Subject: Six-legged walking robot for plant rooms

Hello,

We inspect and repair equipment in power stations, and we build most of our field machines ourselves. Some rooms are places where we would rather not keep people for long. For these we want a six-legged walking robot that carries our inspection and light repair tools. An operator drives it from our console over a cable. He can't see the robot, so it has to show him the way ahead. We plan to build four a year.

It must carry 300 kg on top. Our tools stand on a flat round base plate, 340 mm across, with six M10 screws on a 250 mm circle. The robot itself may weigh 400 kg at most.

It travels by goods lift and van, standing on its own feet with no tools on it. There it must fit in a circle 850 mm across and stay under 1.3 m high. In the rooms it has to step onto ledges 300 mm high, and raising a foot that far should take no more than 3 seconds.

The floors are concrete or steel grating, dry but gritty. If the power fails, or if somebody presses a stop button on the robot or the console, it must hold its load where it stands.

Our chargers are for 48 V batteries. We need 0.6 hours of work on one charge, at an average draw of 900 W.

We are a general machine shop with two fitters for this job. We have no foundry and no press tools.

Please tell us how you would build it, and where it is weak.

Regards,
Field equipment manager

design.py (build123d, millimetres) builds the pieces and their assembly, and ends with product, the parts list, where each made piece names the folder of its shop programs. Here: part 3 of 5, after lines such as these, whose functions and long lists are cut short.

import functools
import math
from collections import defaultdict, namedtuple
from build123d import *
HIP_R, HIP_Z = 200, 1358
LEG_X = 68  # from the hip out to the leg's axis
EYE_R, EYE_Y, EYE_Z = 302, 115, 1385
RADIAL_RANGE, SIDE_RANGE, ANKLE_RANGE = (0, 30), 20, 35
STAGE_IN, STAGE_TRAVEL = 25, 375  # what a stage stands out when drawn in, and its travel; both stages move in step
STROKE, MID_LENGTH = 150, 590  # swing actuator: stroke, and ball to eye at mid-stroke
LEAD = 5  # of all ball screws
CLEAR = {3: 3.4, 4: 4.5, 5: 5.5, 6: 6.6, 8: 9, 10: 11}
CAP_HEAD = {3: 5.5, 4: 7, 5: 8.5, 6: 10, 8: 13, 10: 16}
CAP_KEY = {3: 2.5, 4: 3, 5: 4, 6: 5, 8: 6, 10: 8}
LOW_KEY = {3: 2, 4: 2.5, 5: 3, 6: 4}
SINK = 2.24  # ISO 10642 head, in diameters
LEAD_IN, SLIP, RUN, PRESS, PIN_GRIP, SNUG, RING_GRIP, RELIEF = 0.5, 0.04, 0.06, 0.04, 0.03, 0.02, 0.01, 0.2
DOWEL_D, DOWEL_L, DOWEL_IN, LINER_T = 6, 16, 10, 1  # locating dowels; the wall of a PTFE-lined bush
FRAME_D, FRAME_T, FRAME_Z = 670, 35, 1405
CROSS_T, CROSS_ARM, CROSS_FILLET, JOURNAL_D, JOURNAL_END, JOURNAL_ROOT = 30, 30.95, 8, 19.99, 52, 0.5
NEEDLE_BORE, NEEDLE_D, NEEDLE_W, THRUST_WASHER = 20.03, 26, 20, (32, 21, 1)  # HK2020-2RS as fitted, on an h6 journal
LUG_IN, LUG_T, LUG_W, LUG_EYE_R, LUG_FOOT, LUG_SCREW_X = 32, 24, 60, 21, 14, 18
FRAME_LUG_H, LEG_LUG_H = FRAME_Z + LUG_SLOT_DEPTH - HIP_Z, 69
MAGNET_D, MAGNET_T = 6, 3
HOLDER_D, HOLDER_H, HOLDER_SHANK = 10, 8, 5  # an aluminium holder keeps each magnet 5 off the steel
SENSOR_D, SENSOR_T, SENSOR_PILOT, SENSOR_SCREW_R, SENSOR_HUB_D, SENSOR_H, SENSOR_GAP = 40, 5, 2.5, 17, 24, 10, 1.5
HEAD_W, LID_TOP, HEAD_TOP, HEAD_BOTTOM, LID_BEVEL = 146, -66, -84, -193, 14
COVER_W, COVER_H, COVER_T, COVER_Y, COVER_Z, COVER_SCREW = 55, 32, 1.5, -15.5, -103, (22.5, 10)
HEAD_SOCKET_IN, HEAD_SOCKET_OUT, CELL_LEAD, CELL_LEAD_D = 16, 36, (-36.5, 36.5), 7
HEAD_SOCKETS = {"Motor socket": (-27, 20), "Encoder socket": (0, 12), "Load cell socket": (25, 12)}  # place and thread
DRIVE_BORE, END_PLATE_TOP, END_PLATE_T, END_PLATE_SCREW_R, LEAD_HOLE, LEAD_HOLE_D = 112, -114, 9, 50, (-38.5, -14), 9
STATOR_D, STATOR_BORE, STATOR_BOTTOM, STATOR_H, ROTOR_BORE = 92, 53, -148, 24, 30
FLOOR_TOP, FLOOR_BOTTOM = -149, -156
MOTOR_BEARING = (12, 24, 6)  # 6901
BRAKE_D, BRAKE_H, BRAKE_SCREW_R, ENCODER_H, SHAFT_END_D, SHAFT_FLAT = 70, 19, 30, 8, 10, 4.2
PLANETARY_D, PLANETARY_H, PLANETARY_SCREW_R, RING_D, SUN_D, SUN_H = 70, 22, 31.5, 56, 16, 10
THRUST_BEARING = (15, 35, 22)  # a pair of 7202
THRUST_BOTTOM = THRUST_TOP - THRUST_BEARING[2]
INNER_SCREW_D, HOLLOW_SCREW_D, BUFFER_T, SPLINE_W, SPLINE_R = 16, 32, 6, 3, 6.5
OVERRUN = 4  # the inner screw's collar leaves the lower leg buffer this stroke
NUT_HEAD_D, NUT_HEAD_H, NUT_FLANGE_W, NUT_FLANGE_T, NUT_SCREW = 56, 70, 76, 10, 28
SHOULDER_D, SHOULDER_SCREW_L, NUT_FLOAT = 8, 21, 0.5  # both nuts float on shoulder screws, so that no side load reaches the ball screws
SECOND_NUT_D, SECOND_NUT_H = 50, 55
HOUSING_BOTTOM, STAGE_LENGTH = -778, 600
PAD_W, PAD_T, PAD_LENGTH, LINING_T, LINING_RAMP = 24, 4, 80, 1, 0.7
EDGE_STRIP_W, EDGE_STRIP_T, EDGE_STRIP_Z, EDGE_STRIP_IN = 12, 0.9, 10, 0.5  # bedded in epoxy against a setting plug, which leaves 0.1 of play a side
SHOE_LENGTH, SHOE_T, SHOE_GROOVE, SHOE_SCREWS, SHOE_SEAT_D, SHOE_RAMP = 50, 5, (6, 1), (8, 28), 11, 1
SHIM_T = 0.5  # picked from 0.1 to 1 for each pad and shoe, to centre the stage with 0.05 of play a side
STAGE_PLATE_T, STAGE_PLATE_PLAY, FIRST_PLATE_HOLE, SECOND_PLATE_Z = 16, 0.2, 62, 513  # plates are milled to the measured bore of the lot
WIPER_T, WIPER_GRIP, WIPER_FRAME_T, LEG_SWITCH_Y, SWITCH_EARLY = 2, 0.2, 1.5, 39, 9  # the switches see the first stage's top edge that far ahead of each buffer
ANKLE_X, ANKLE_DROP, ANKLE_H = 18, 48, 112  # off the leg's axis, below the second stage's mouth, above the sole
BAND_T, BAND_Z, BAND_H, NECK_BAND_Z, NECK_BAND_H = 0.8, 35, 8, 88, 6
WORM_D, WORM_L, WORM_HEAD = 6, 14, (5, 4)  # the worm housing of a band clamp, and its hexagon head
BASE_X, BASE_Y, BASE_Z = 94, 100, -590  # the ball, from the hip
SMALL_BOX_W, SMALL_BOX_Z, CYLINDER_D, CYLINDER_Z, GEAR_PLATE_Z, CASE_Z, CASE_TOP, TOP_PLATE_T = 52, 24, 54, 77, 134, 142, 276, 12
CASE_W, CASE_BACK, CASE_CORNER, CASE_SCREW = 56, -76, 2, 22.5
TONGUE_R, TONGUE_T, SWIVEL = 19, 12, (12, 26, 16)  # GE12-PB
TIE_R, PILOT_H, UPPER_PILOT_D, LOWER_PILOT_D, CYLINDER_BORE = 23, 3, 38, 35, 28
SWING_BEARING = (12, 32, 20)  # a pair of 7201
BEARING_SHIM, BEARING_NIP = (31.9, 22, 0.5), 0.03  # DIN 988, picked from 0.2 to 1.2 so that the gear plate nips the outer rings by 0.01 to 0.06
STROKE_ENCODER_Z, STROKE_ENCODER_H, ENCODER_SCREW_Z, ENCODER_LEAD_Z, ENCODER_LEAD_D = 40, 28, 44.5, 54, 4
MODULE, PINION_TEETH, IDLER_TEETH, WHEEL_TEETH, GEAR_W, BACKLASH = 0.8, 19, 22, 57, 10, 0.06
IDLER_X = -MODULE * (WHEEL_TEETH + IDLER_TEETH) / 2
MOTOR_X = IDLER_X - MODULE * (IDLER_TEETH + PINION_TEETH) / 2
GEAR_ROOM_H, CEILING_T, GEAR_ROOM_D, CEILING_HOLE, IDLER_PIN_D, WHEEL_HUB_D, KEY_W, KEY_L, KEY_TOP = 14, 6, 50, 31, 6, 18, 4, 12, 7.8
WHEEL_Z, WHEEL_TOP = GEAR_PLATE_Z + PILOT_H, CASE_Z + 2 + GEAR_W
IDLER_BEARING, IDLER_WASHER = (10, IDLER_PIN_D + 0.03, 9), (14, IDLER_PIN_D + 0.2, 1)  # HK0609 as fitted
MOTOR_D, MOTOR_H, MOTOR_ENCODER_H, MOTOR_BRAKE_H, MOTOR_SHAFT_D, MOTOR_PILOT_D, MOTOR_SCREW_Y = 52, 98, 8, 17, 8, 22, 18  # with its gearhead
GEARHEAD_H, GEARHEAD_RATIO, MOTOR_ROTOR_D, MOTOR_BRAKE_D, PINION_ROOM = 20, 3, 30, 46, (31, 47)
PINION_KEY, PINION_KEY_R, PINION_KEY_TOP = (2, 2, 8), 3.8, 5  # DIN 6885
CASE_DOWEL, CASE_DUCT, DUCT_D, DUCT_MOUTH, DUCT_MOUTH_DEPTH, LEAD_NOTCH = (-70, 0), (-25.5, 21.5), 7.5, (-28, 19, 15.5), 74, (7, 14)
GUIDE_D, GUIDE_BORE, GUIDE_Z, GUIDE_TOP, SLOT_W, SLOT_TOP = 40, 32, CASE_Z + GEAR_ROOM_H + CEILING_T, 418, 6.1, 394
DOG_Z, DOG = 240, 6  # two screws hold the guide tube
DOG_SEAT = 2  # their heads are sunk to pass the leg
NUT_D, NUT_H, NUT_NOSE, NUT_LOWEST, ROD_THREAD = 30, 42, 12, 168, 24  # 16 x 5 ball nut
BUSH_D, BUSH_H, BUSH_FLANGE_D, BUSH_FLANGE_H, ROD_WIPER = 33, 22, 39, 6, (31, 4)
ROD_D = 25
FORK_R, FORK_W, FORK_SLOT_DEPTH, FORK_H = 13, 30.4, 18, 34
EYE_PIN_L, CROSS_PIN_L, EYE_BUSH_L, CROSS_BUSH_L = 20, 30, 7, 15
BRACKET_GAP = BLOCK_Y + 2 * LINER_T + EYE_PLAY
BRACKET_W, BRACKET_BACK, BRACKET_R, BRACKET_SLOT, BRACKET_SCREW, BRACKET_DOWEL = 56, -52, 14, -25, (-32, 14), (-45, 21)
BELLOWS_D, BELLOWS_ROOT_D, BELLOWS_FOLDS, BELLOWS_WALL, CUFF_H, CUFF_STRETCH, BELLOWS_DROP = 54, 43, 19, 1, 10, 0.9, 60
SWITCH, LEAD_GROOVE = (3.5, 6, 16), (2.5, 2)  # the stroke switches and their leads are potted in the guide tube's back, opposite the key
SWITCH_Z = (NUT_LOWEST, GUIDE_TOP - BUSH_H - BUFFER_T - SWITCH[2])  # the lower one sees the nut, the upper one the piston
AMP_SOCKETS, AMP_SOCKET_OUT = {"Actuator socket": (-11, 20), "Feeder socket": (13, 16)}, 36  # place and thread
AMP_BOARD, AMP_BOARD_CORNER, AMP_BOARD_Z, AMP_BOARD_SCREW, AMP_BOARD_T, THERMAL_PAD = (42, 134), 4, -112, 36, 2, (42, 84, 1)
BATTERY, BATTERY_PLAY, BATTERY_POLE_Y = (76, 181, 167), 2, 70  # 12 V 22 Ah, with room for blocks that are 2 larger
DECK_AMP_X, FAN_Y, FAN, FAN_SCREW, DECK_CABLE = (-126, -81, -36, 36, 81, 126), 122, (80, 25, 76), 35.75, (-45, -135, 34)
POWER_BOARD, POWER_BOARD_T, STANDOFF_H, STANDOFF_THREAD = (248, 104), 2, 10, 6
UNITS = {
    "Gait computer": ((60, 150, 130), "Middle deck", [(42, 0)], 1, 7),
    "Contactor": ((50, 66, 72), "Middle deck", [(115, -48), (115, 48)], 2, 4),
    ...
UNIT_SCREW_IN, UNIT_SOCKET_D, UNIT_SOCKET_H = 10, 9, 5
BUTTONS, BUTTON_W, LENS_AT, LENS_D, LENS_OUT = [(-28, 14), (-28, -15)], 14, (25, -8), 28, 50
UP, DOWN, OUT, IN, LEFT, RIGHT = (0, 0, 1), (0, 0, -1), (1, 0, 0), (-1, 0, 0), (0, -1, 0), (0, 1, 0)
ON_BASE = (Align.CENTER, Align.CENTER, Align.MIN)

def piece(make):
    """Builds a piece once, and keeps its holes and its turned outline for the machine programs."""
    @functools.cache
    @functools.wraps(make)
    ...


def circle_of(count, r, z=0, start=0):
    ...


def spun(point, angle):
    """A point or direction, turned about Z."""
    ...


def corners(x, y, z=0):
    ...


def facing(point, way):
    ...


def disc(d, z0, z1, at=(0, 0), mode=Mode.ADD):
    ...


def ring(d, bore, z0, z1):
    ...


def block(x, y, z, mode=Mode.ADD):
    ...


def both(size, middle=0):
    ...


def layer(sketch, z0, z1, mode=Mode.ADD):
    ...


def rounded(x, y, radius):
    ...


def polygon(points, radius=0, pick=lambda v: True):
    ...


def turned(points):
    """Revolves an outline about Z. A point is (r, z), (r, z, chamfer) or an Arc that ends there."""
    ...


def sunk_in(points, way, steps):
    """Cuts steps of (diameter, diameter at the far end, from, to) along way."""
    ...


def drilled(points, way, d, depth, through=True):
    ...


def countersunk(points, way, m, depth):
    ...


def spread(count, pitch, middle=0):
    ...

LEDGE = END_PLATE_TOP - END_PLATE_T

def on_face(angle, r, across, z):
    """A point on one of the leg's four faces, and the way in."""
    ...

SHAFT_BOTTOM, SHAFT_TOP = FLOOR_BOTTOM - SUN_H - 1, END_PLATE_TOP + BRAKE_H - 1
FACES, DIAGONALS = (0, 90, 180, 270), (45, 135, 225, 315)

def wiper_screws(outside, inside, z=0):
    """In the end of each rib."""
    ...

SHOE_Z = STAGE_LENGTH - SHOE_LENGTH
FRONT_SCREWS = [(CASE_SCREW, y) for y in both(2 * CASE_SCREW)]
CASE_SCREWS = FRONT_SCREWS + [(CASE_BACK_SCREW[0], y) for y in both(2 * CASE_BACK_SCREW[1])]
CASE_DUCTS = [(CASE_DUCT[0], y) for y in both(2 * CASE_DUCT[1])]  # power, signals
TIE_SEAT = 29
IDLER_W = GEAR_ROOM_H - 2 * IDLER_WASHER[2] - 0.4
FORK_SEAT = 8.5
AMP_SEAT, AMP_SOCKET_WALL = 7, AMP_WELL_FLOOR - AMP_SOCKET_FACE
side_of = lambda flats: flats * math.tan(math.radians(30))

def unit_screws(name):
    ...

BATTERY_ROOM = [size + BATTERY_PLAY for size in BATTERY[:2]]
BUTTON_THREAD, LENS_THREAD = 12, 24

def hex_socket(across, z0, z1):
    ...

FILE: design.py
@piece
def screw(standard, m, length):
    r, tip = m / 2, [(0, -length), (m / 2, -length)]
    with BuildPart() as part:
        if standard == "ISO4762":
            turned(tip + [(r, 0), (CAP_HEAD[m] / 2, 0), (CAP_HEAD[m] / 2, m), (0, m)])
            hex_socket(CAP_KEY[m], 0.45 * m, m)
        elif standard == "ISO7380":
            head = 0.95 * m if m < 6 else 5.25
            turned(tip + [(r, 0), (head, 0), (0.8 * head, 0.33 * m), (0.4 * m, 0.55 * m), (0, 0.55 * m)])  # the dome is two cones
            hex_socket(LOW_KEY[m], 0.22 * m, m)
        elif standard == "ISO10642":
            turned(tip + [(r, (1 - SINK) * r), (SINK * r, 0), (0, 0)])
            hex_socket(LOW_KEY[m], -0.44 * m, 0)
        else:
            turned(tip + [(r, 0), (0, 0)])
    return part.part


@piece
def make_shoulder_screw():
    """ISO 7379; the shoulder is up to 0.25 longer than the flange that it holds is thick."""
    with BuildPart() as part:
        turned([(0, -SHOULDER_SCREW_L), (3, -SHOULDER_SCREW_L), (3, -NUT_FLANGE_T), (SHOULDER_D / 2, -NUT_FLANGE_T), (SHOULDER_D / 2, 0), (6.5, 0), (6.5, 5.5), (0, 5.5)])
        hex_socket(4, 2.2, 5.5)
    return part.part


@piece
def nut(m, across, height):
    with BuildPart() as part:
        turned([(m / 2, 0), (across / 2, 0), (0.6 * across, 0.1 * across), (0.6 * across, height - 0.1 * across), (across / 2, height), (m / 2, height)])
        layer(polygon([p[:2] for p in circle_of(6, side_of(across))]), 0, height, Mode.INTERSECT)
    return part.part


@piece
def lock_nut(m, across, height, top):
    with BuildPart() as part:
        turned([(m / 2, 0), (across / 2, 0), (0.6 * across, 0.1 * across), (0.6 * across, height - 0.1 * across), (across / 2, height), (0.47 * across, height), (0.4 * across, top), (m / 2, top)])
        layer(polygon([p[:2] for p in circle_of(6, side_of(across))]), 0, top, Mode.INTERSECT)
    return part.part


@piece
def dowel(d, length):
    with BuildPart() as part:
        turned([(0, 0), (d / 2, 0, 0.1 * d), (d / 2, length, 0.1 * d), (0, length)])
    return part.part


@piece
def pull_dowel(d, length):
    """ISO 8735; the end with the thread for a puller is z = 0."""
    with BuildPart() as part:
        turned([(2.5, 0), (d / 2, 0, 0.4), (d / 2, -length, 1), (0, -length), (0, -10), (2.5, -10)])
    return part.part


@piece
def stepped(bore, *steps):
    """A round part of steps (diameter, from, to)."""
    with BuildPart() as part:
        for d, z0, z1 in steps:
            disc(d, z0, z1)
        if bore:
            disc(bore, min(s[1] for s in steps), max(s[2] for s in steps), mode=Mode.SUBTRACT)
    return part.part


def sleeve(d, bore, height):
    return stepped(bore, (d, 0, height))


def head_socket(name):
    m = HEAD_SOCKETS[name][1]
    return stepped(0, (m, -HEAD_SOCKET_IN, 0), (m + 5, 0, 3), (m + 3, 3, HEAD_SOCKET_OUT))


def box_socket(name):
    m = AMP_SOCKETS[name][1]
    return stepped(0, (m, -AMP_SOCKET_WALL, 0), (m + 3, 0, 3), (m + 1, 3, AMP_SOCKET_OUT))


@piece
def wear_strip(width, thickness):
    with BuildPart() as part:
        block((0, PAD_LENGTH), both(width), (-thickness, 0))
        chamfer(part.edges().filter_by(Axis.Y).group_by(Axis.Z)[0], LINING_RAMP)
    return part.part


@piece
def band_clamp(bore, width):
    with BuildPart() as part:
        ring(bore + 2 * BAND_T, bore, 0, width)
        worm = bore / 2 + BAND_T + WORM_D / 2
        block((bore / 2, worm), both(WORM_L), both(WORM_D - 1, width / 2))
        with BuildSketch(Plane.XZ):
            with Locations((worm, width / 2)):
                Circle(WORM_D / 2)
        extrude(amount=WORM_L / 2, both=True)
        with BuildSketch(Plane.XZ.offset(WORM_L / 2)):
            with Locations((worm, width / 2)):
                RegularPolygon(WORM_HEAD[0] / 2, 6, major_radius=False)
        extrude(amount=WORM_HEAD[1])
    return part.part


@piece
def make_standoff():
    """The stud's shoulder is z = 0."""
    with BuildPart() as part:
        layer(polygon([p[:2] for p in circle_of(6, side_of(5.5))]), 0, STANDOFF_H)
        disc(3, -STANDOFF_THREAD, 0)
        disc(3, STANDOFF_H - STANDOFF_THREAD - 1, STANDOFF_H, mode=Mode.SUBTRACT)
    return part.part


@piece
def brick(length, width, height):
    with BuildPart() as part:
        Box(length, width, height, align=ON_BASE)
    return part.part


def bearing_ring(size, outer):
    bore, d, width = size
    split = bore + 0.32 * (d - bore)
    return sleeve(d, split + 0.05, width) if outer else sleeve(split, bore, width)


@piece
def make_swivel_ring(outer):
    """GE12-PB spherical plain bearing, about its centre."""
    bore, d, width = SWIVEL
    with BuildPart() as part:
        if outer:
            disc(d, *both(TONGUE_T))
            Sphere(11.13, mode=Mode.SUBTRACT)
        else:
            Sphere(11.1)
            disc(d, *both(width), mode=Mode.INTERSECT)
            disc(bore, *both(width), mode=Mode.SUBTRACT)
    return part.part


@piece
def make_hip_angle_sensor():
    with BuildPart() as part:
        disc(NEEDLE_D - 0.1, -SENSOR_PILOT, 0)
        disc(SENSOR_D, 0, SENSOR_T)
        disc(SENSOR_HUB_D, SENSOR_T, SENSOR_H)
        disc(HOLDER_D + 2, -SENSOR_PILOT, JOURNAL_END + HOLDER_H + SENSOR_GAP - LUG_IN - LUG_T, mode=Mode.SUBTRACT)
        drilled(circle_of(2, SENSOR_SCREW_R), UP, CLEAR[3], SENSOR_T)
    return part.part


@piece
def make_planetary_ring():
    """The top of the set is z = 0."""
    with BuildPart() as part:
        ring(PLANETARY_D - SLIP, RING_D, -PLANETARY_H, 0)
        sunk_in(circle_of(4, PLANETARY_SCREW_R), DOWN, [(4, 4, 0, 12)])
    return part.part


@piece
def on_flat(d, z0, z1):
    """A disc with a D bore."""
    with BuildPart() as part:
        ring(d, SHAFT_END_D, z0, z1)
        block((SHAFT_FLAT, SHAFT_END_D / 2 + 0.5), both(7), (z0, z1))
    return part.part

@piece
def make_planet_carrier():
    with BuildPart() as part:
        disc(RING_D - 1, 0.5 - PLANETARY_H, -SUN_H - 1.5)
        for at in circle_of(3, (RING_D + SUN_D) / 4):
            disc((RING_D - SUN_D) / 2 - 0.6, -SUN_H - 1.5, -1, at)
        disc(SHAFT_END_D, -PLANETARY_H, 0, mode=Mode.SUBTRACT)
        block((4, 5), both(6), (0.5 - PLANETARY_H, -SUN_H - 1.5))
    return part.part


@piece
def make_brake_body():
    with BuildPart() as part:
        ring(BRAKE_D, 14, 0, BRAKE_H)
        disc(52, 1.5, 7.5, mode=Mode.SUBTRACT)
        sunk_in(circle_of(3, BRAKE_SCREW_R), UP, [(CLEAR[4], CLEAR[4], 0, BRAKE_H)])
    return part.part


@piece
def make_leg_encoder():
    with BuildPart() as part:
        disc(BRAKE_D, 0, ENCODER_H)
        countersunk(circle_of(3, BRAKE_SCREW_R, ENCODER_H), DOWN, 4, ENCODER_H)
    return part.part


# The nested ball screws; heights are from the hip for the inner screw, from the second stage's mouth for SECOND_NUT_TOP, else from the first stage's mouth.
NUT_HEAD_TOP = STAGE_LENGTH - STAGE_PLATE_T
HOLLOW_TOP = NUT_HEAD_TOP - 43
SPLINE_END = HOLLOW_TOP - 30
INNER_END = HOUSING_BOTTOM - STAGE_IN - STAGE_TRAVEL - OVERRUN + SPLINE_END
SECOND_NUT_TOP = SECOND_PLATE_Z + STAGE_PLATE_T / 2 + NUT_FLANGE_T
HOLLOW_STOP = SECOND_NUT_TOP - SECOND_NUT_H - STAGE_IN - STAGE_TRAVEL - BUFFER_T
NUT_SCREWS = [p[:2] for p in corners(NUT_SCREW, NUT_SCREW)]


@piece
def make_inner_screw():
    tail = FLOOR_BOTTOM - PLANETARY_H
    with BuildPart() as part:
        disc(SHAFT_END_D + 0.02, tail, tail + 10)
        block((4, 6), both(10), (tail + 0.3, tail + 10), Mode.SUBTRACT)
        disc(THRUST_BEARING[0], THRUST_BOTTOM, tail)
        disc(20, THRUST_BOTTOM - 4, THRUST_BOTTOM)
        disc(INNER_SCREW_D, INNER_END, THRUST_BOTTOM - 4)
        disc(21, INNER_END - 8, INNER_END)
        for side in (-1, 1):  # grooves for the keys of the hollow screw
            block(both(INNER_SCREW_D - 2 * SPLINE_R, side * INNER_SCREW_D / 2), both(SPLINE_W), (INNER_END, THRUST_BOTTOM - 20), Mode.SUBTRACT)
    return part.part


@piece
def make_first_nut():
    with BuildPart() as part:
        layer(rounded(both(NUT_FLANGE_W), both(NUT_FLANGE_W), 10), NUT_HEAD_TOP - NUT_FLANGE_T, NUT_HEAD_TOP)
        ring(NUT_HEAD_D, INNER_SCREW_D + 0.1, NUT_HEAD_TOP - NUT_HEAD_H, NUT_HEAD_TOP)
        disc(44.1, HOLLOW_TOP - 12.05, HOLLOW_TOP + 0.05, mode=Mode.SUBTRACT)
        disc(HOLLOW_SCREW_D + 0.1, NUT_HEAD_TOP - NUT_HEAD_H, HOLLOW_TOP, mode=Mode.SUBTRACT)
        drilled([(x, y, NUT_HEAD_TOP) for x, y in NUT_SCREWS], DOWN, SHOULDER_D + 2 * NUT_FLOAT, NUT_FLANGE_T)
    return part.part


@piece
def make_hollow_screw():
    with BuildPart() as part:
        disc(44, HOLLOW_TOP - 12, HOLLOW_TOP)
        disc(30, HOLLOW_STOP - 9, HOLLOW_STOP)
        ring(HOLLOW_SCREW_D, INNER_SCREW_D + 0.1, HOLLOW_STOP, HOLLOW_TOP)
        disc(22, HOLLOW_STOP - 9, SPLINE_END, mode=Mode.SUBTRACT)
        for side in (-1, 1):  # keys
            block(both(INNER_SCREW_D - 2 * SPLINE_R - 0.2, side * INNER_SCREW_D / 2), both(SPLINE_W - RUN), (SPLINE_END, HOLLOW_TOP))
    return part.part


@piece
def make_second_nut():
    """The top of the flange is z = 0."""
    with BuildPart() as part:
        layer(rounded(both(NUT_FLANGE_W), both(NUT_FLANGE_W), 10), -NUT_FLANGE_T, 0)
        ring(SECOND_NUT_D, HOLLOW_SCREW_D + 0.1, -SECOND_NUT_H, 0)
        drilled([(x, y, 0) for x, y in NUT_SCREWS], DOWN, SHOULDER_D + 2 * NUT_FLOAT, NUT_FLANGE_T)
    return part.part


SWING_BEARING_Z, KEY_Z = WHEEL_Z - SWING_BEARING[2], (WHEEL_Z + WHEEL_TOP - KEY_L) / 2
SCREW_TAIL = STROKE_ENCODER_Z + STROKE_ENCODER_H + SENSOR_GAP + HOLDER_H


@piece
def make_swing_screw():
    """Heights are from the actuator's ball."""
    with BuildPart() as part:
        disc(10, SCREW_TAIL, SWING_BEARING_Z - 9)
        disc(SWING_BEARING[0], SWING_BEARING_Z - 9, WHEEL_TOP)
        disc(INNER_SCREW_D, WHEEL_TOP, NUT_LOWEST + STROKE + NUT_H + 2)
        block((3.5, 6), both(KEY_W), (KEY_Z, KEY_Z + KEY_L), Mode.SUBTRACT)
        disc(MAGNET_D, SCREW_TAIL, SCREW_TAIL + HOLDER_SHANK + 0.5, mode=Mode.SUBTRACT)
    return part.part


CARRIER_Z, ROTOR_Z = (4, GEARHEAD_H - 4), (GEARHEAD_H + 10, MOTOR_H - 12)
PINION_Z = WHEEL_TOP - GEAR_W - 0.5 - GUIDE_Z  # from the motor's flange
PINION_KEY_AT = (-PINION_KEY_R, 0, PINION_Z + 1.5)


@piece
def make_gearhead_output():
    with BuildPart() as part:
        disc(MOTOR_SHAFT_D, PINION_Z, CARRIER_Z[0])
        disc(MOTOR_ROTOR_D, *CARRIER_Z)
        with Locations(PINION_KEY_AT):
            Box(*PINION_KEY, align=ON_BASE, mode=Mode.SUBTRACT)
    return part.part


@piece
def make_swing_motor():
    with BuildPart() as part:
        disc(MOTOR_PILOT_D - SLIP, -2, 0)
        disc(MOTOR_D, 0, MOTOR_H)
        disc(MOTOR_SHAFT_D + 0.05, -2, MOTOR_H, mode=Mode.SUBTRACT)
        for z0, z1 in (CARRIER_Z, ROTOR_Z):
            disc(MOTOR_ROTOR_D + 1, z0 - 0.1, z1 + 0.1, mode=Mode.SUBTRACT)
        sunk_in([(0, y, 0) for y in both(2 * MOTOR_SCREW_Y)], UP, [(4, 4, 0, 9)])
    return part.part


@piece
def make_rod_bellows(length):
    w, root, crest = BELLOWS_WALL, BELLOWS_ROOT_D / 2, BELLOWS_D / 2
    pitch = (length - 2 * CUFF_H - 4) / BELLOWS_FOLDS
    folds = [(r, CUFF_H + 1 + (k + share) * pitch) for k in range(BELLOWS_FOLDS) for r, share in ((root, 0), (crest, 0.35), (crest, 0.65))]
    low, high = GUIDE_D / 2 + w, ROD_D / 2 + w
    outside = [(low, 0), (low, CUFF_H), *folds, (root, length - CUFF_H - 3), (high, length - CUFF_H), (high, length)]
    clamp = lambda r, z: [(r, z + 2), (r + BAND_T, z + 2), (r + BAND_T, z + CUFF_H - 2), (r, z + CUFF_H - 2)]
    bore = (GUIDE_D - CUFF_STRETCH) / 2
    inside = [(r - w, z) for r, z in outside[:-4:-1] + outside[2:3]] + [(bore, CUFF_H), (bore, 0)]  # plain inside
    with BuildPart() as part:
        turned(outside[:1] + clamp(low, 0) + outside[1:-1] + clamp(high, length - CUFF_H) + outside[-1:] + inside)
    return part.part


@piece
def make_thermal_pad():
    with BuildPart() as part:
        Box(*THERMAL_PAD, align=ON_BASE)
        drilled([(0, y, 0) for y in both(2 * AMP_BOARD_SCREW)], UP, CLEAR[3], THERMAL_PAD[2])
    return part.part


@piece
def make_battery():
    with BuildPart() as part:
        layer(rounded(both(BATTERY[0]), both(BATTERY[1]), 6), 0, BATTERY[2])
        for y in both(2 * BATTERY_POLE_Y):
            disc(12, BATTERY[2], BATTERY[2] + 8, (0, y))
    return part.part


@piece
def make_battery_band():
    """Foam tape, which takes up the play round a battery."""
    with BuildPart() as part:
        layer(rounded(both(BATTERY_ROOM[0]), both(BATTERY_ROOM[1]), 6 + BATTERY_PLAY / 2), 0, 20)
        layer(rounded(both(BATTERY[0]), both(BATTERY[1]), 6), 0, 20, Mode.SUBTRACT)
    return part.part


def unit_holes(name):
    at = UNITS[name][2][0]
    return [(x - at[0], y - at[1], 0) for x, y in unit_screws(name)[:2]]


def unit_sockets(name):
    (length, width, height), _, _, rows, count = UNITS[name]
    spots = [(u, v) for u in spread(count, max(length, width) / count) for v in spread(rows, min(length, width) / rows)]
    return [(u, v, height) if length > width else (v, u, height) for u, v in spots]


@piece
def make_unit(name):
    length, width, height = UNITS[name][0]
    with BuildPart() as part:
        layer(rounded(both(length), both(width), 3), 0, height)
        with Locations(*unit_sockets(name)):
            Cylinder(UNIT_SOCKET_D / 2, UNIT_SOCKET_H, align=ON_BASE)
        sunk_in(unit_holes(name), UP, [(4, 4, 0, 9)])
    return part.part


@piece
def make_fan():
    with BuildPart() as part:
        layer(rounded(both(FAN[0]), both(FAN[0]), 4), 0, FAN[1])
        disc(FAN[2], 0, FAN[1], mode=Mode.SUBTRACT)
        disc(32, 0, FAN[1] - 2)
        block(both(FAN[0] - 2), both(4), (0, 3))
        block(both(4), both(FAN[0] - 2), (0, 3))
        drilled(corners(FAN_SCREW, FAN_SCREW), UP, CLEAR[4], FAN[1])
    return part.part


@piece
def make_push_button():
    with BuildPart() as part:
        block(both(BUTTON_W), both(BUTTON_W), (0, 3))
        block(both(BUTTON_W - 2), both(BUTTON_W - 2), (3, 9))
        disc(BUTTON_THREAD, -24, 0)
    return part.part


@piece
def make_camera():
    r = LENS_D / 2
    with BuildPart() as part:
        turned([(0, -50), (LENS_THREAD / 2, -50), (LENS_THREAD / 2, 0), (r + 2, 0), (r + 2, 8, 1), (r - 3, 8), (r - 3, LENS_OUT - 16), (r, LENS_OUT - 16), (r, LENS_OUT, 1), (r - 2, LENS_OUT), (r - 2, LENS_OUT - 2), (0, LENS_OUT - 2)])
    return part.part


# ================================================================ places, bodies, joints and the order of assembly
# Bought bearings, pins, keys, gears, wipers and bushings that are pressed in are drawn at their nominal sizes
# "glue" is a retaining compound on round seats, an adhesive on switches, buffers, linings, washers, soles and the name plate, and the pad's own film under an amplifier and on the batteries.
PLACES, BODIES, JOINS = defaultdict(list), defaultdict(list, frame=[]), []
JOINTS, LOOPS, COUPLES, STOPS, DRIVES, SPRINGS, BENDS, CABLES = [], [], [], [], [], [], [], []
SCREW_NAMES = {"ISO4762": "Cap screw", "ISO7380": "Button screw", "ISO10642": "Countersunk screw", "ISO4026": "Set screw", "ROD": "Threaded rod"}
CAP, BUTTON, SUNK, SET, THREADED = SCREW_NAMES
SCREWS, BELLOWS = {}, {}
HERE = Location()
short = lambda vector, digits=3: [round(v, digits) + 0.0 for v in vector]
point = lambda frame, at=(0, 0, 0): short((frame * Pos(*at)).position)
direction = lambda frame, way: short((frame * Pos(*way)).position - frame.position, 6)
at_height = lambda z: Pos(0, 0, z)
aimed = lambda at, z_way, y_way: Location(Plane(origin=at, x_dir=Vector(y_way).cross(Vector(z_way)), z_dir=z_way))
UPRIGHT = aimed((0, 0, 0), OUT, UP)  # a flat piece that faces +X


def screw_name(standard, m, length):
    SCREWS[name := f"{SCREW_NAMES[standard]} M{m}x{length}, thread lock"] = (standard, m, length)
    return name


class Bench:
    """A group of pieces that is put together aside, step by step."""

    def __init__(self, name, frame, body, reach):
        self.name, self.frame, self.body, self.reach, self.steps = name, frame, body, reach, []

    def copy(self, name, place=HERE, body=None):
        PLACES[name].append(self.frame * place)
        BODIES[body or self.body].append(copy := f"{name}-{len(PLACES[name])}")
        return copy

    def step(self, copies, way, travel=None, **more):
        self.steps.append({"put": copies, **({"from": direction(self.frame, way), "travel": travel or self.reach} if way and self.steps else {}), **more})
        return copies

    def put(self, name, place=HERE, way=UP, body=None, join=None):
        return self.several(name, [place], way, body, join)[0]

    def several(self, name, places, way=UP, body=None, join=None):
        copies = self.step([self.copy(name, place, body) for place in places], way)
        JOINS.extend([copy, *join] for copy in copies if join)
        return copies

    def unit(self, parts, way=UP):
        """The parts of one bought unit, each as (name, place, body)."""
        return self.step([self.copy(*part) for part in parts], way)

    def screws(self, standard, m, length, points, way=UP, body=None):
        return self.step([self.copy(screw_name(standard, m, length), facing(p, way), body) for p in points], way, length + 40)

    def from_side(self, name, length, points, way, body=None):
        """Screws that come in from the side, and then along their axis."""
        for x, y, z in points:
            self.steps.append({"put": [self.copy(name, facing((x, y, z), way), body)], "path": self.path(Vector(way) * (length + 5), (4 * x, 4 * y, 0))})

    def dowels(self, points, way, seat):
        """Locating dowels that stand out of a face toward way."""
        self.several("Locating dowel", [facing(p, way) * at_height(-DOWEL_IN) for p in points], way, join=(seat, "press"))

    def path(self, *moves):
        return [direction(self.frame, tuple(move)) for move in moves]

    def on_faces(self, standard, m, length, r, spots, body=None, faces=FACES):
        for angle in faces:
            self.screws(standard, m, length, [on_face(angle, r, y, z)[0] for y, z in spots], spun(OUT, angle), body)

    def aside(self, name, frame=HERE, body=None, reach=200):
        return Bench(f"{self.name} {name}", self.frame * frame, body or self.body, reach)

    def take(self, group, way=UP, **more):
        self.steps.append({"group": group.name, "steps": group.steps})
        self.step([f"@{group.name}"], way, **more)


def joint(name, kind, on, moves, frame, axis, **more):
    JOINTS.append({"name": name, "type": kind, "on": on, "moves": moves, "at": point(frame), "axis": direction(frame, axis), **more})
    return name


def ankle_drop(radial, side, lift):
    """How far down the leg the ankle lies when the sole is at that height."""
    r, s = math.radians(radial), math.radians(side)
    return (HIP_Z + (LEG_X + ANKLE_X) * math.sin(r) - ANKLE_H - lift) / (math.cos(r) * math.cos(s))


stage_out = lambda drop: (drop + HOUSING_BOTTOM - ANKLE_DROP) / 2


def amplifier(bench, place, way, sink):
    bench.put("Thermal pad", place, way, join=(sink, "glue"))
    bench.put("Servo amplifier", place * at_height(THERMAL_PAD[2]), way)
    bench.screws(CAP, 3, 8, [point(place, (0, y, THERMAL_PAD[2] + AMP_BOARD_T)) for y in both(2 * AMP_BOARD_SCREW)], way)


def sensor_magnet(bench, face, shaft, body):
    """A magnet in its holder, on the end of a steel shaft."""
    g = bench.aside(f"magnet {len(PLACES['Magnet holder']) + 1}", face, body, 40)
    holder = g.put("Magnet holder", join=(shaft, "glue"))
    g.put("Sensor magnet", at_height(HOLDER_H - MAGNET_T), join=(holder, "glue"))
    bench.take(g, direction(face, UP))


def actuator_pose(radial, swing, side):
    """Pitch and roll at the eye, and the length from eye to ball."""
    x, y, z = (Pos(HIP_R - EYE_R, -side * EYE_Y, HIP_Z - EYE_Z) * Rot(0, -radial, 0) * Rot(swing, 0, 0) * Pos(BASE_X, side * BASE_Y, BASE_Z)).position
    length = math.sqrt(x * x + y * y + z * z)
    return math.degrees(math.atan2(x, -z)), math.degrees(math.asin(y / length)), length


def swing_actuator(name, sector, radial, swing, leg_body, side):
    """One actuator, from its ball on the leg up to its bracket on the frame."""
    eye = sector * Pos(EYE_R, side * EYE_Y, EYE_Z)
    pitch, roll, length = actuator_pose(radial, swing, side)
    leg = sector * Pos(HIP_R, 0, HIP_Z) * Rot(0, -radial, 0) * Rot(swing, 0, 0)
    eye_block = eye * Rot(0, -pitch, 0)
    frame = eye_block * Rot(roll, 0, 0) * at_height(-length)
    case, rod, spindle, idler, output, rotor, cross = (f"{name} {part}" for part in ("case", "rod", "screw", "idler", "gearhead", "rotor", "eye"))
    nut_z = NUT_LOWEST + STROKE / 2 + length - MID_LENGTH
    b = Bench(name, frame, case, 450)

    cylinder = b.put("Thrust cylinder", at_height(CYLINDER_Z))
    b.put("Bearing shim", at_height(SWING_BEARING_Z - BEARING_SHIM[2]))
    outer, inner = b.unit([("Swing bearing outer ring", at_height(SWING_BEARING_Z), case), ("Swing bearing inner ring", at_height(SWING_BEARING_Z), spindle)])
    plate = b.put("Gear plate", at_height(GEAR_PLATE_Z))
    b.screws(SUNK, 4, 16, circle_of(4, TIE_R, CASE_Z, 45))
    s = b.aside("ball screw", body=spindle, reach=320)
    ball_screw, ball_nut = s.unit([("Swing ball screw", HERE, spindle), ("Swing ball nut", at_height(nut_z), rod)])
    lower_buffer = s.put("Nut buffer", at_height(WHEEL_TOP), DOWN)
    s.put("Wheel key", Pos(5.5, 0, KEY_Z), OUT, join=(ball_screw, "press"))  # DIN 6885 tight seat, P9
    wheel = s.put("Screw wheel", at_height(WHEEL_Z), DOWN, join=(lower_buffer, "glue"))
    b.take(s)
    b.put("Swing locknut, thread lock", at_height(SWING_BEARING_Z - 6), DOWN, spindle)
    sensor_magnet(b, facing((0, 0, SCREW_TAIL), DOWN), ball_screw, spindle)
    JOINS.extend([[outer, cylinder, "press"], [inner, ball_screw, "press"], [wheel, ball_screw, "press"]])
    b.put("Idler pin", Pos(IDLER_X, 0, GEAR_PLATE_Z + 1), join=(plate, "press"))
    b.several("Cable bushing", [facing((x, y, GEAR_PLATE_Z), DOWN) for x, y in CASE_DUCTS], DOWN, join=(plate, "press"))
    b.put("Housing dowel", Pos(*CASE_DOWEL, GEAR_PLATE_Z + 1), join=(plate, "press"))
    b.put("Idler washer", Pos(IDLER_X, 0, CASE_Z))
    i = b.aside("idler", Pos(IDLER_X, 0, CASE_Z + (GEAR_ROOM_H - IDLER_W) / 2), idler)
    idler_gear = i.put("Idler gear")
    i.put("Idler bearing", at_height((IDLER_W - IDLER_BEARING[2]) / 2), join=(idler_gear, "press"))
    b.take(i)
    b.put("Idler washer", Pos(IDLER_X, 0, CASE_Z + GEAR_ROOM_H - IDLER_WASHER[2] - 0.1))

    m = b.aside("motor", Pos(MOTOR_X, 0, GUIDE_Z))
    motor, shaft, gearhead, _, _ = m.unit([("Swing motor", HERE, case), ("Swing motor rotor", HERE, rotor), ("Swing gearhead output", HERE, output),
                                           ("Swing motor encoder", at_height(MOTOR_H), case), ("Swing motor brake", at_height(MOTOR_H + MOTOR_ENCODER_H), case)])
    m.put("Pinion key", Pos(*PINION_KEY_AT), IN, output, (gearhead, "press"))
    pinion = m.put("Motor pinion", at_height(PINION_Z) * Rot(0, 0, 180), DOWN, output, (gearhead, "glue"))
    h = b.aside("housing")
    housing = h.put("Actuator housing", at_height(CASE_Z))
    h.take(m)
    h.screws(SUNK, 4, 12, [(MOTOR_X, y, CASE_Z + GEAR_ROOM_H) for y in both(2 * MOTOR_SCREW_Y)], DOWN)
    b.take(h)
    b.screws(CAP, 4, 16, [(x, y, GEAR_PLATE_Z) for x, y in CASE_SCREWS], DOWN)

    # Ball nut, piston and rod are screwed together with thread lock.
    piston = b.put("Piston", at_height(nut_z + NUT_H), body=rod)
    push_rod = b.put("Push rod", at_height(nut_z + NUT_H + NUT_NOSE), body=rod)
    g = b.aside("guide")
    guide = g.put("Guide tube", at_height(GUIDE_Z))
    bush = g.put("Rod bush", at_height(GUIDE_TOP), join=(guide, "glue"))
    upper_buffer = g.put("Piston buffer", at_height(GUIDE_TOP - BUSH_H - BUFFER_T), DOWN, join=(bush, "glue"))
    g.put("Rod wiper", at_height(GUIDE_TOP + BUSH_FLANGE_H - ROD_WIPER[1]), join=(bush, "press"))
    g.several("Stroke switch", [Pos(-GUIDE_BORE / 2 - RELIEF - SWITCH[0] / 2, 0, z) for z in SWITCH_Z], IN, join=(guide, "glue"))
    b.take(g)
    for way in (LEFT, RIGHT):
        b.screws(BUTTON, DOG, 10, [(0, way[1] * (CASE_W / 2 - DOG_SEAT), DOG_Z)], way)
    b.put("Top plate", at_height(CASE_TOP))
    top = CASE_TOP + TOP_PLATE_T
    b.screws(SUNK, 4, 20, [(x, y, top) for x, y in FRONT_SCREWS])
    BELLOWS[bellows_name := f"Rod bellows {'ABCDEFGHIJKL'[len(BELLOWS)]}"] = round(length - BELLOWS_DROP - top, 1)
    bellows = b.put(bellows_name, at_height(top), join=(guide, "press"))  # its two bands clamp it to tube and rod
    SPRINGS.append({"copy": bellows, "from": [case, point(frame, (0, 0, top))], "to": [rod, point(frame, (0, 0, length - BELLOWS_DROP))]})

    fork = b.put("Rod fork", at_height(length), body=rod)
    b.screws(CAP, 8, 20, [(0, 0, length - FORK_SLOT_DEPTH - FORK_SEAT)], body=rod)
    to_block, to_bracket = frame.inverse() * eye_block, frame.inverse() * eye
    k = b.aside("eye block", to_block, cross)
    block_copy = k.put("Eye block")
    k.put("Cross bush", facing((-CROSS_BUSH_L / 2, 0, 0), OUT), OUT, join=(block_copy, "press"))
    b.take(k)
    b.put("Cross pin", to_block * facing((CROSS_PIN_L / 2, 0, 0), OUT), OUT, rod, (fork, "press"))
    k = b.aside("eye bracket", to_bracket, "frame")
    bracket = k.put("Eye bracket")
    for way in (LEFT, RIGHT):
        k.put("Eye bush", facing((0, way[1] * (BRACKET_GAP / 2 - LINER_T), 0), way), None, join=(bracket, "press"))
        k.steps[-1]["path"] = k.path(Vector(way) * -2 * EYE_BUSH_L, Vector(OUT) * BRACKET_W)  # from between the cheeks
    k.dowels([(BRACKET_DOWEL[0], y, FRAME_Z - EYE_Z) for y in both(2 * BRACKET_DOWEL[1])], UP, bracket)
    b.take(k, direction(to_bracket, IN))
    for way in (LEFT, RIGHT):  # pressed in with retaining compound
        b.put("Eye pin", to_block * facing((0, way[1] * BRACKET_W / 2, 0), way), direction(to_block, way), cross, (block_copy, "press"))

    e = b.aside("encoder box")
    box = e.put("Encoder box")
    e.put("Stroke encoder", at_height(STROKE_ENCODER_Z))
    e.screws(SET, 4, 8, [(SLIP / 2 - LOWER_PILOT_D / 2 - 8, 0, ENCODER_SCREW_Z)], IN)
    e.put("Lead grommet", Pos(-SMALL_BOX_W / 2, 0, ENCODER_LEAD_Z) * UPRIGHT, join=(box, "glue"))
    swivel, swivel_ball = e.unit([("Swivel outer ring", Rot(90, 0, 0), case), ("Swivel inner ring", frame.inverse() * leg * Pos(BASE_X, side * BASE_Y, BASE_Z) * Rot(90, 0, 0), leg_body)], RIGHT)
    JOINS.append([swivel, box, "press"])
    b.take(e, DOWN)
    b.screws(CAP, 4, 30, circle_of(4, TIE_R, SMALL_BOX_Z + TIE_SEAT, 45), DOWN)

    joint(f"{name} eye pitch", "hinge", "frame", cross, eye, LEFT, range=short([actuator_pose(limit, swing, side)[0] - pitch for limit in RADIAL_RANGE], 1))
    joint(f"{name} eye roll", "hinge", cross, rod, eye_block, OUT, range=short([actuator_pose(radial, limit, side)[1] - roll for limit in both(2 * SIDE_RANGE)], 1))
    stroke = joint(f"{name} stroke", "slide", rod, case, frame * at_height(nut_z), DOWN, range=short([MID_LENGTH - STROKE / 2 - length, MID_LENGTH + STROKE / 2 - length]))
    LOOPS.append({"type": "ball", "between": [case, leg_body], "at": point(frame), "axis": direction(frame, RIGHT)})
    STOPS.extend({"joint": stroke, "at": at, "between": pair} for at, pair in zip(JOINTS[-1]["range"], ([ball_nut, lower_buffer], [piston, upper_buffer])))
    joint(spindle, "hinge", case, spindle, frame * at_height(WHEEL_Z - 10), UP)
    joint(idler, "hinge", case, idler, frame * Pos(IDLER_X, 0, WHEEL_TOP - 5), UP)
    joint(output, "hinge", case, output, frame * Pos(MOTOR_X, 0, GUIDE_Z), UP)
    joint(rotor, "hinge", case, rotor, frame * Pos(MOTOR_X, 0, GUIDE_Z + GEARHEAD_H + 5), UP)
    COUPLES.extend([{"follows": spindle, "drive": stroke, "ratio": -360 / LEAD, "between": [ball_screw, ball_nut], "unit": True},
                    {"follows": idler, "drive": spindle, "ratio": -WHEEL_TEETH / IDLER_TEETH, "between": [idler_gear, wheel]},
                    {"follows": output, "drive": idler, "ratio": -IDLER_TEETH / PINION_TEETH, "between": [pinion, idler_gear]},
                    {"follows": rotor, "drive": output, "ratio": GEARHEAD_RATIO, "between": [shaft, gearhead], "unit": True}])
    actuator_cables(frame, case, leg * Pos(BASE_X, side * BASE_Y, BASE_Z), leg_body)
    return b, [motor, shaft], swivel_ball


def extension_drive(leg, rotor):
    """The head with motor, brake, encoder, ring gear and sun gear."""
    b = leg.aside("head")
    head = b.put("Leg head", at_height(HEAD_BOTTOM))
    b.put("Planetary ring", at_height(FLOOR_BOTTOM), DOWN)
    b.screws(SUNK, 4, 16, circle_of(4, PLANETARY_SCREW_R, FLOOR_TOP))
    stator = b.put("Leg motor stator", at_height(STATOR_BOTTOM), join=(head, "glue"))
    r = b.aside("rotor", body=rotor)
    shaft = r.put("Motor shaft", at_height(FLOOR_TOP))
    magnets = r.put("Leg motor rotor", at_height(STATOR_BOTTOM), join=(shaft, "glue"))
    rings = [r.unit([("Motor bearing outer ring", at_height(z), b.body), ("Motor bearing inner ring", at_height(z), rotor)], way) for z, way in ((FLOOR_TOP - MOTOR_BEARING[2], DOWN), (LEDGE, UP))]
    sun = r.put("Sun gear", at_height(FLOOR_BOTTOM), DOWN, join=(shaft, "press"))
    r.put("Sensor magnet", at_height(SHAFT_TOP - MAGNET_T), join=(shaft, "glue"))
    b.take(r)
    end_plate = b.put("Motor end plate", at_height(LEDGE))
    b.screws(CAP, 4, 16, circle_of(3, END_PLATE_SCREW_R, END_PLATE_TOP, 60))
    _, brake_disc = b.unit([("Leg brake", at_height(END_PLATE_TOP), b.body), ("Leg brake disc", at_height(END_PLATE_TOP + 2), rotor)])
    b.put("Leg encoder", at_height(END_PLATE_TOP + BRAKE_H))
    b.screws(SUNK, 4, 35, circle_of(3, BRAKE_SCREW_R, END_PLATE_TOP + BRAKE_H + ENCODER_H))
    for socket, (y, _) in HEAD_SOCKETS.items():
        b.put(socket, facing((-HEAD_W / 2, y, COVER_Z), IN), IN)
    b.put("Head cover", Pos(HEAD_W / 2, COVER_Y, COVER_Z) * UPRIGHT, OUT)
    b.screws(BUTTON, 3, 6, [(HEAD_W / 2 + COVER_T, COVER_Y + y, COVER_Z + z) for y, z, _ in corners(*COVER_SCREW)], OUT)
    JOINS.extend([[brake_disc, shaft, "press"], [rings[0][0], head, "press"], [rings[1][0], end_plate, "press"], [rings[0][1], shaft, "press"], [rings[1][1], shaft, "press"]])
    return b, [stator, magnets], sun


def hip_lugs(bench, name, frame, ways, sensors, base, body):
    """Two lugs with their needle bearings and sensors, slid onto the cross."""
    for k, (way, sensor) in enumerate(zip(ways, sensors)):
        g = bench.aside(f"{name.lower()} {k + 1}", frame * aimed(tuple(Vector(way) * LUG_IN), way, base), body)
        lug = g.put(name)
        g.put("Needle bearing", way=DOWN, join=(lug, "press"))
        g.put("Thrust washer", at_height(-THRUST_WASHER[2]), DOWN, join=(lug, "glue"))  # so that only its PTFE face slides
        if sensor:
            g.put(sensor, at_height(LUG_T))
            g.screws(BUTTON, 3, 10, circle_of(2, SENSOR_SCREW_R, LUG_T + SENSOR_T))
        if body == "frame":
            g.dowels([(0, FRAME_LUG_H, LUG_T / 2)], RIGHT, lug)
        bench.take(g, direction(frame, way))


def guide_pads(bench, tube_copy, inside, guided):
    """In a mouth: a strip beside each corner of the stage that it guides, and a lined pad on its shim on each rib."""
    apart = guided.flats - 2 * (guided.corner + EDGE_STRIP_IN) - EDGE_STRIP_W
    strips = [Rot(0, 0, angle) * aimed((inside.flats / 2, y, EDGE_STRIP_Z), OUT, LEFT) for angle in FACES for y in both(apart)]
    bench.several("Edge strip", strips, DOWN, join=(tube_copy, "glue"))
    for angle in FACES:
        g = bench.aside(f"pad {angle}", Rot(0, 0, angle) * aimed((inside.floor - SHIM_T - PAD_T, 0, 0), OUT, LEFT))
        pad = g.put("Guide pad")
        g.put("Pad lining", way=DOWN, join=(pad, "glue"))
        g.put("Pad shim", at_height(PAD_T))
        bench.take(g, DOWN)


def guide_shoes(bench, z, outside, body):
    """A shoe on its shim, in each groove at the top of the stage whose mouth is at z."""
    for angle in FACES:
        place, way = Rot(0, 0, angle) * aimed((outside.floor, 0, z + SHOE_Z), OUT, LEFT), spun(OUT, angle)
        bench.put("Shoe shim", place, way, body)
        bench.put("Guide shoe", place * at_height(SHIM_T), way, body)
    bench.on_faces(SUNK, 4, 10, outside.floor + SHIM_T + SHOE_T - SHOE_GROOVE[1], [(0, z + SHOE_Z + x) for x in SHOE_SCREWS], body)


def mouth_wiper(bench, name, outside, inside):
    wiper = bench.put(name, at_height(-WIPER_T), DOWN)
    bench.put(f"{name} frame", at_height(-WIPER_T - WIPER_FRAME_T), DOWN)
    bench.screws(BUTTON, 3, 10, wiper_screws(outside, inside, -WIPER_T - WIPER_FRAME_T), DOWN)
    return wiper
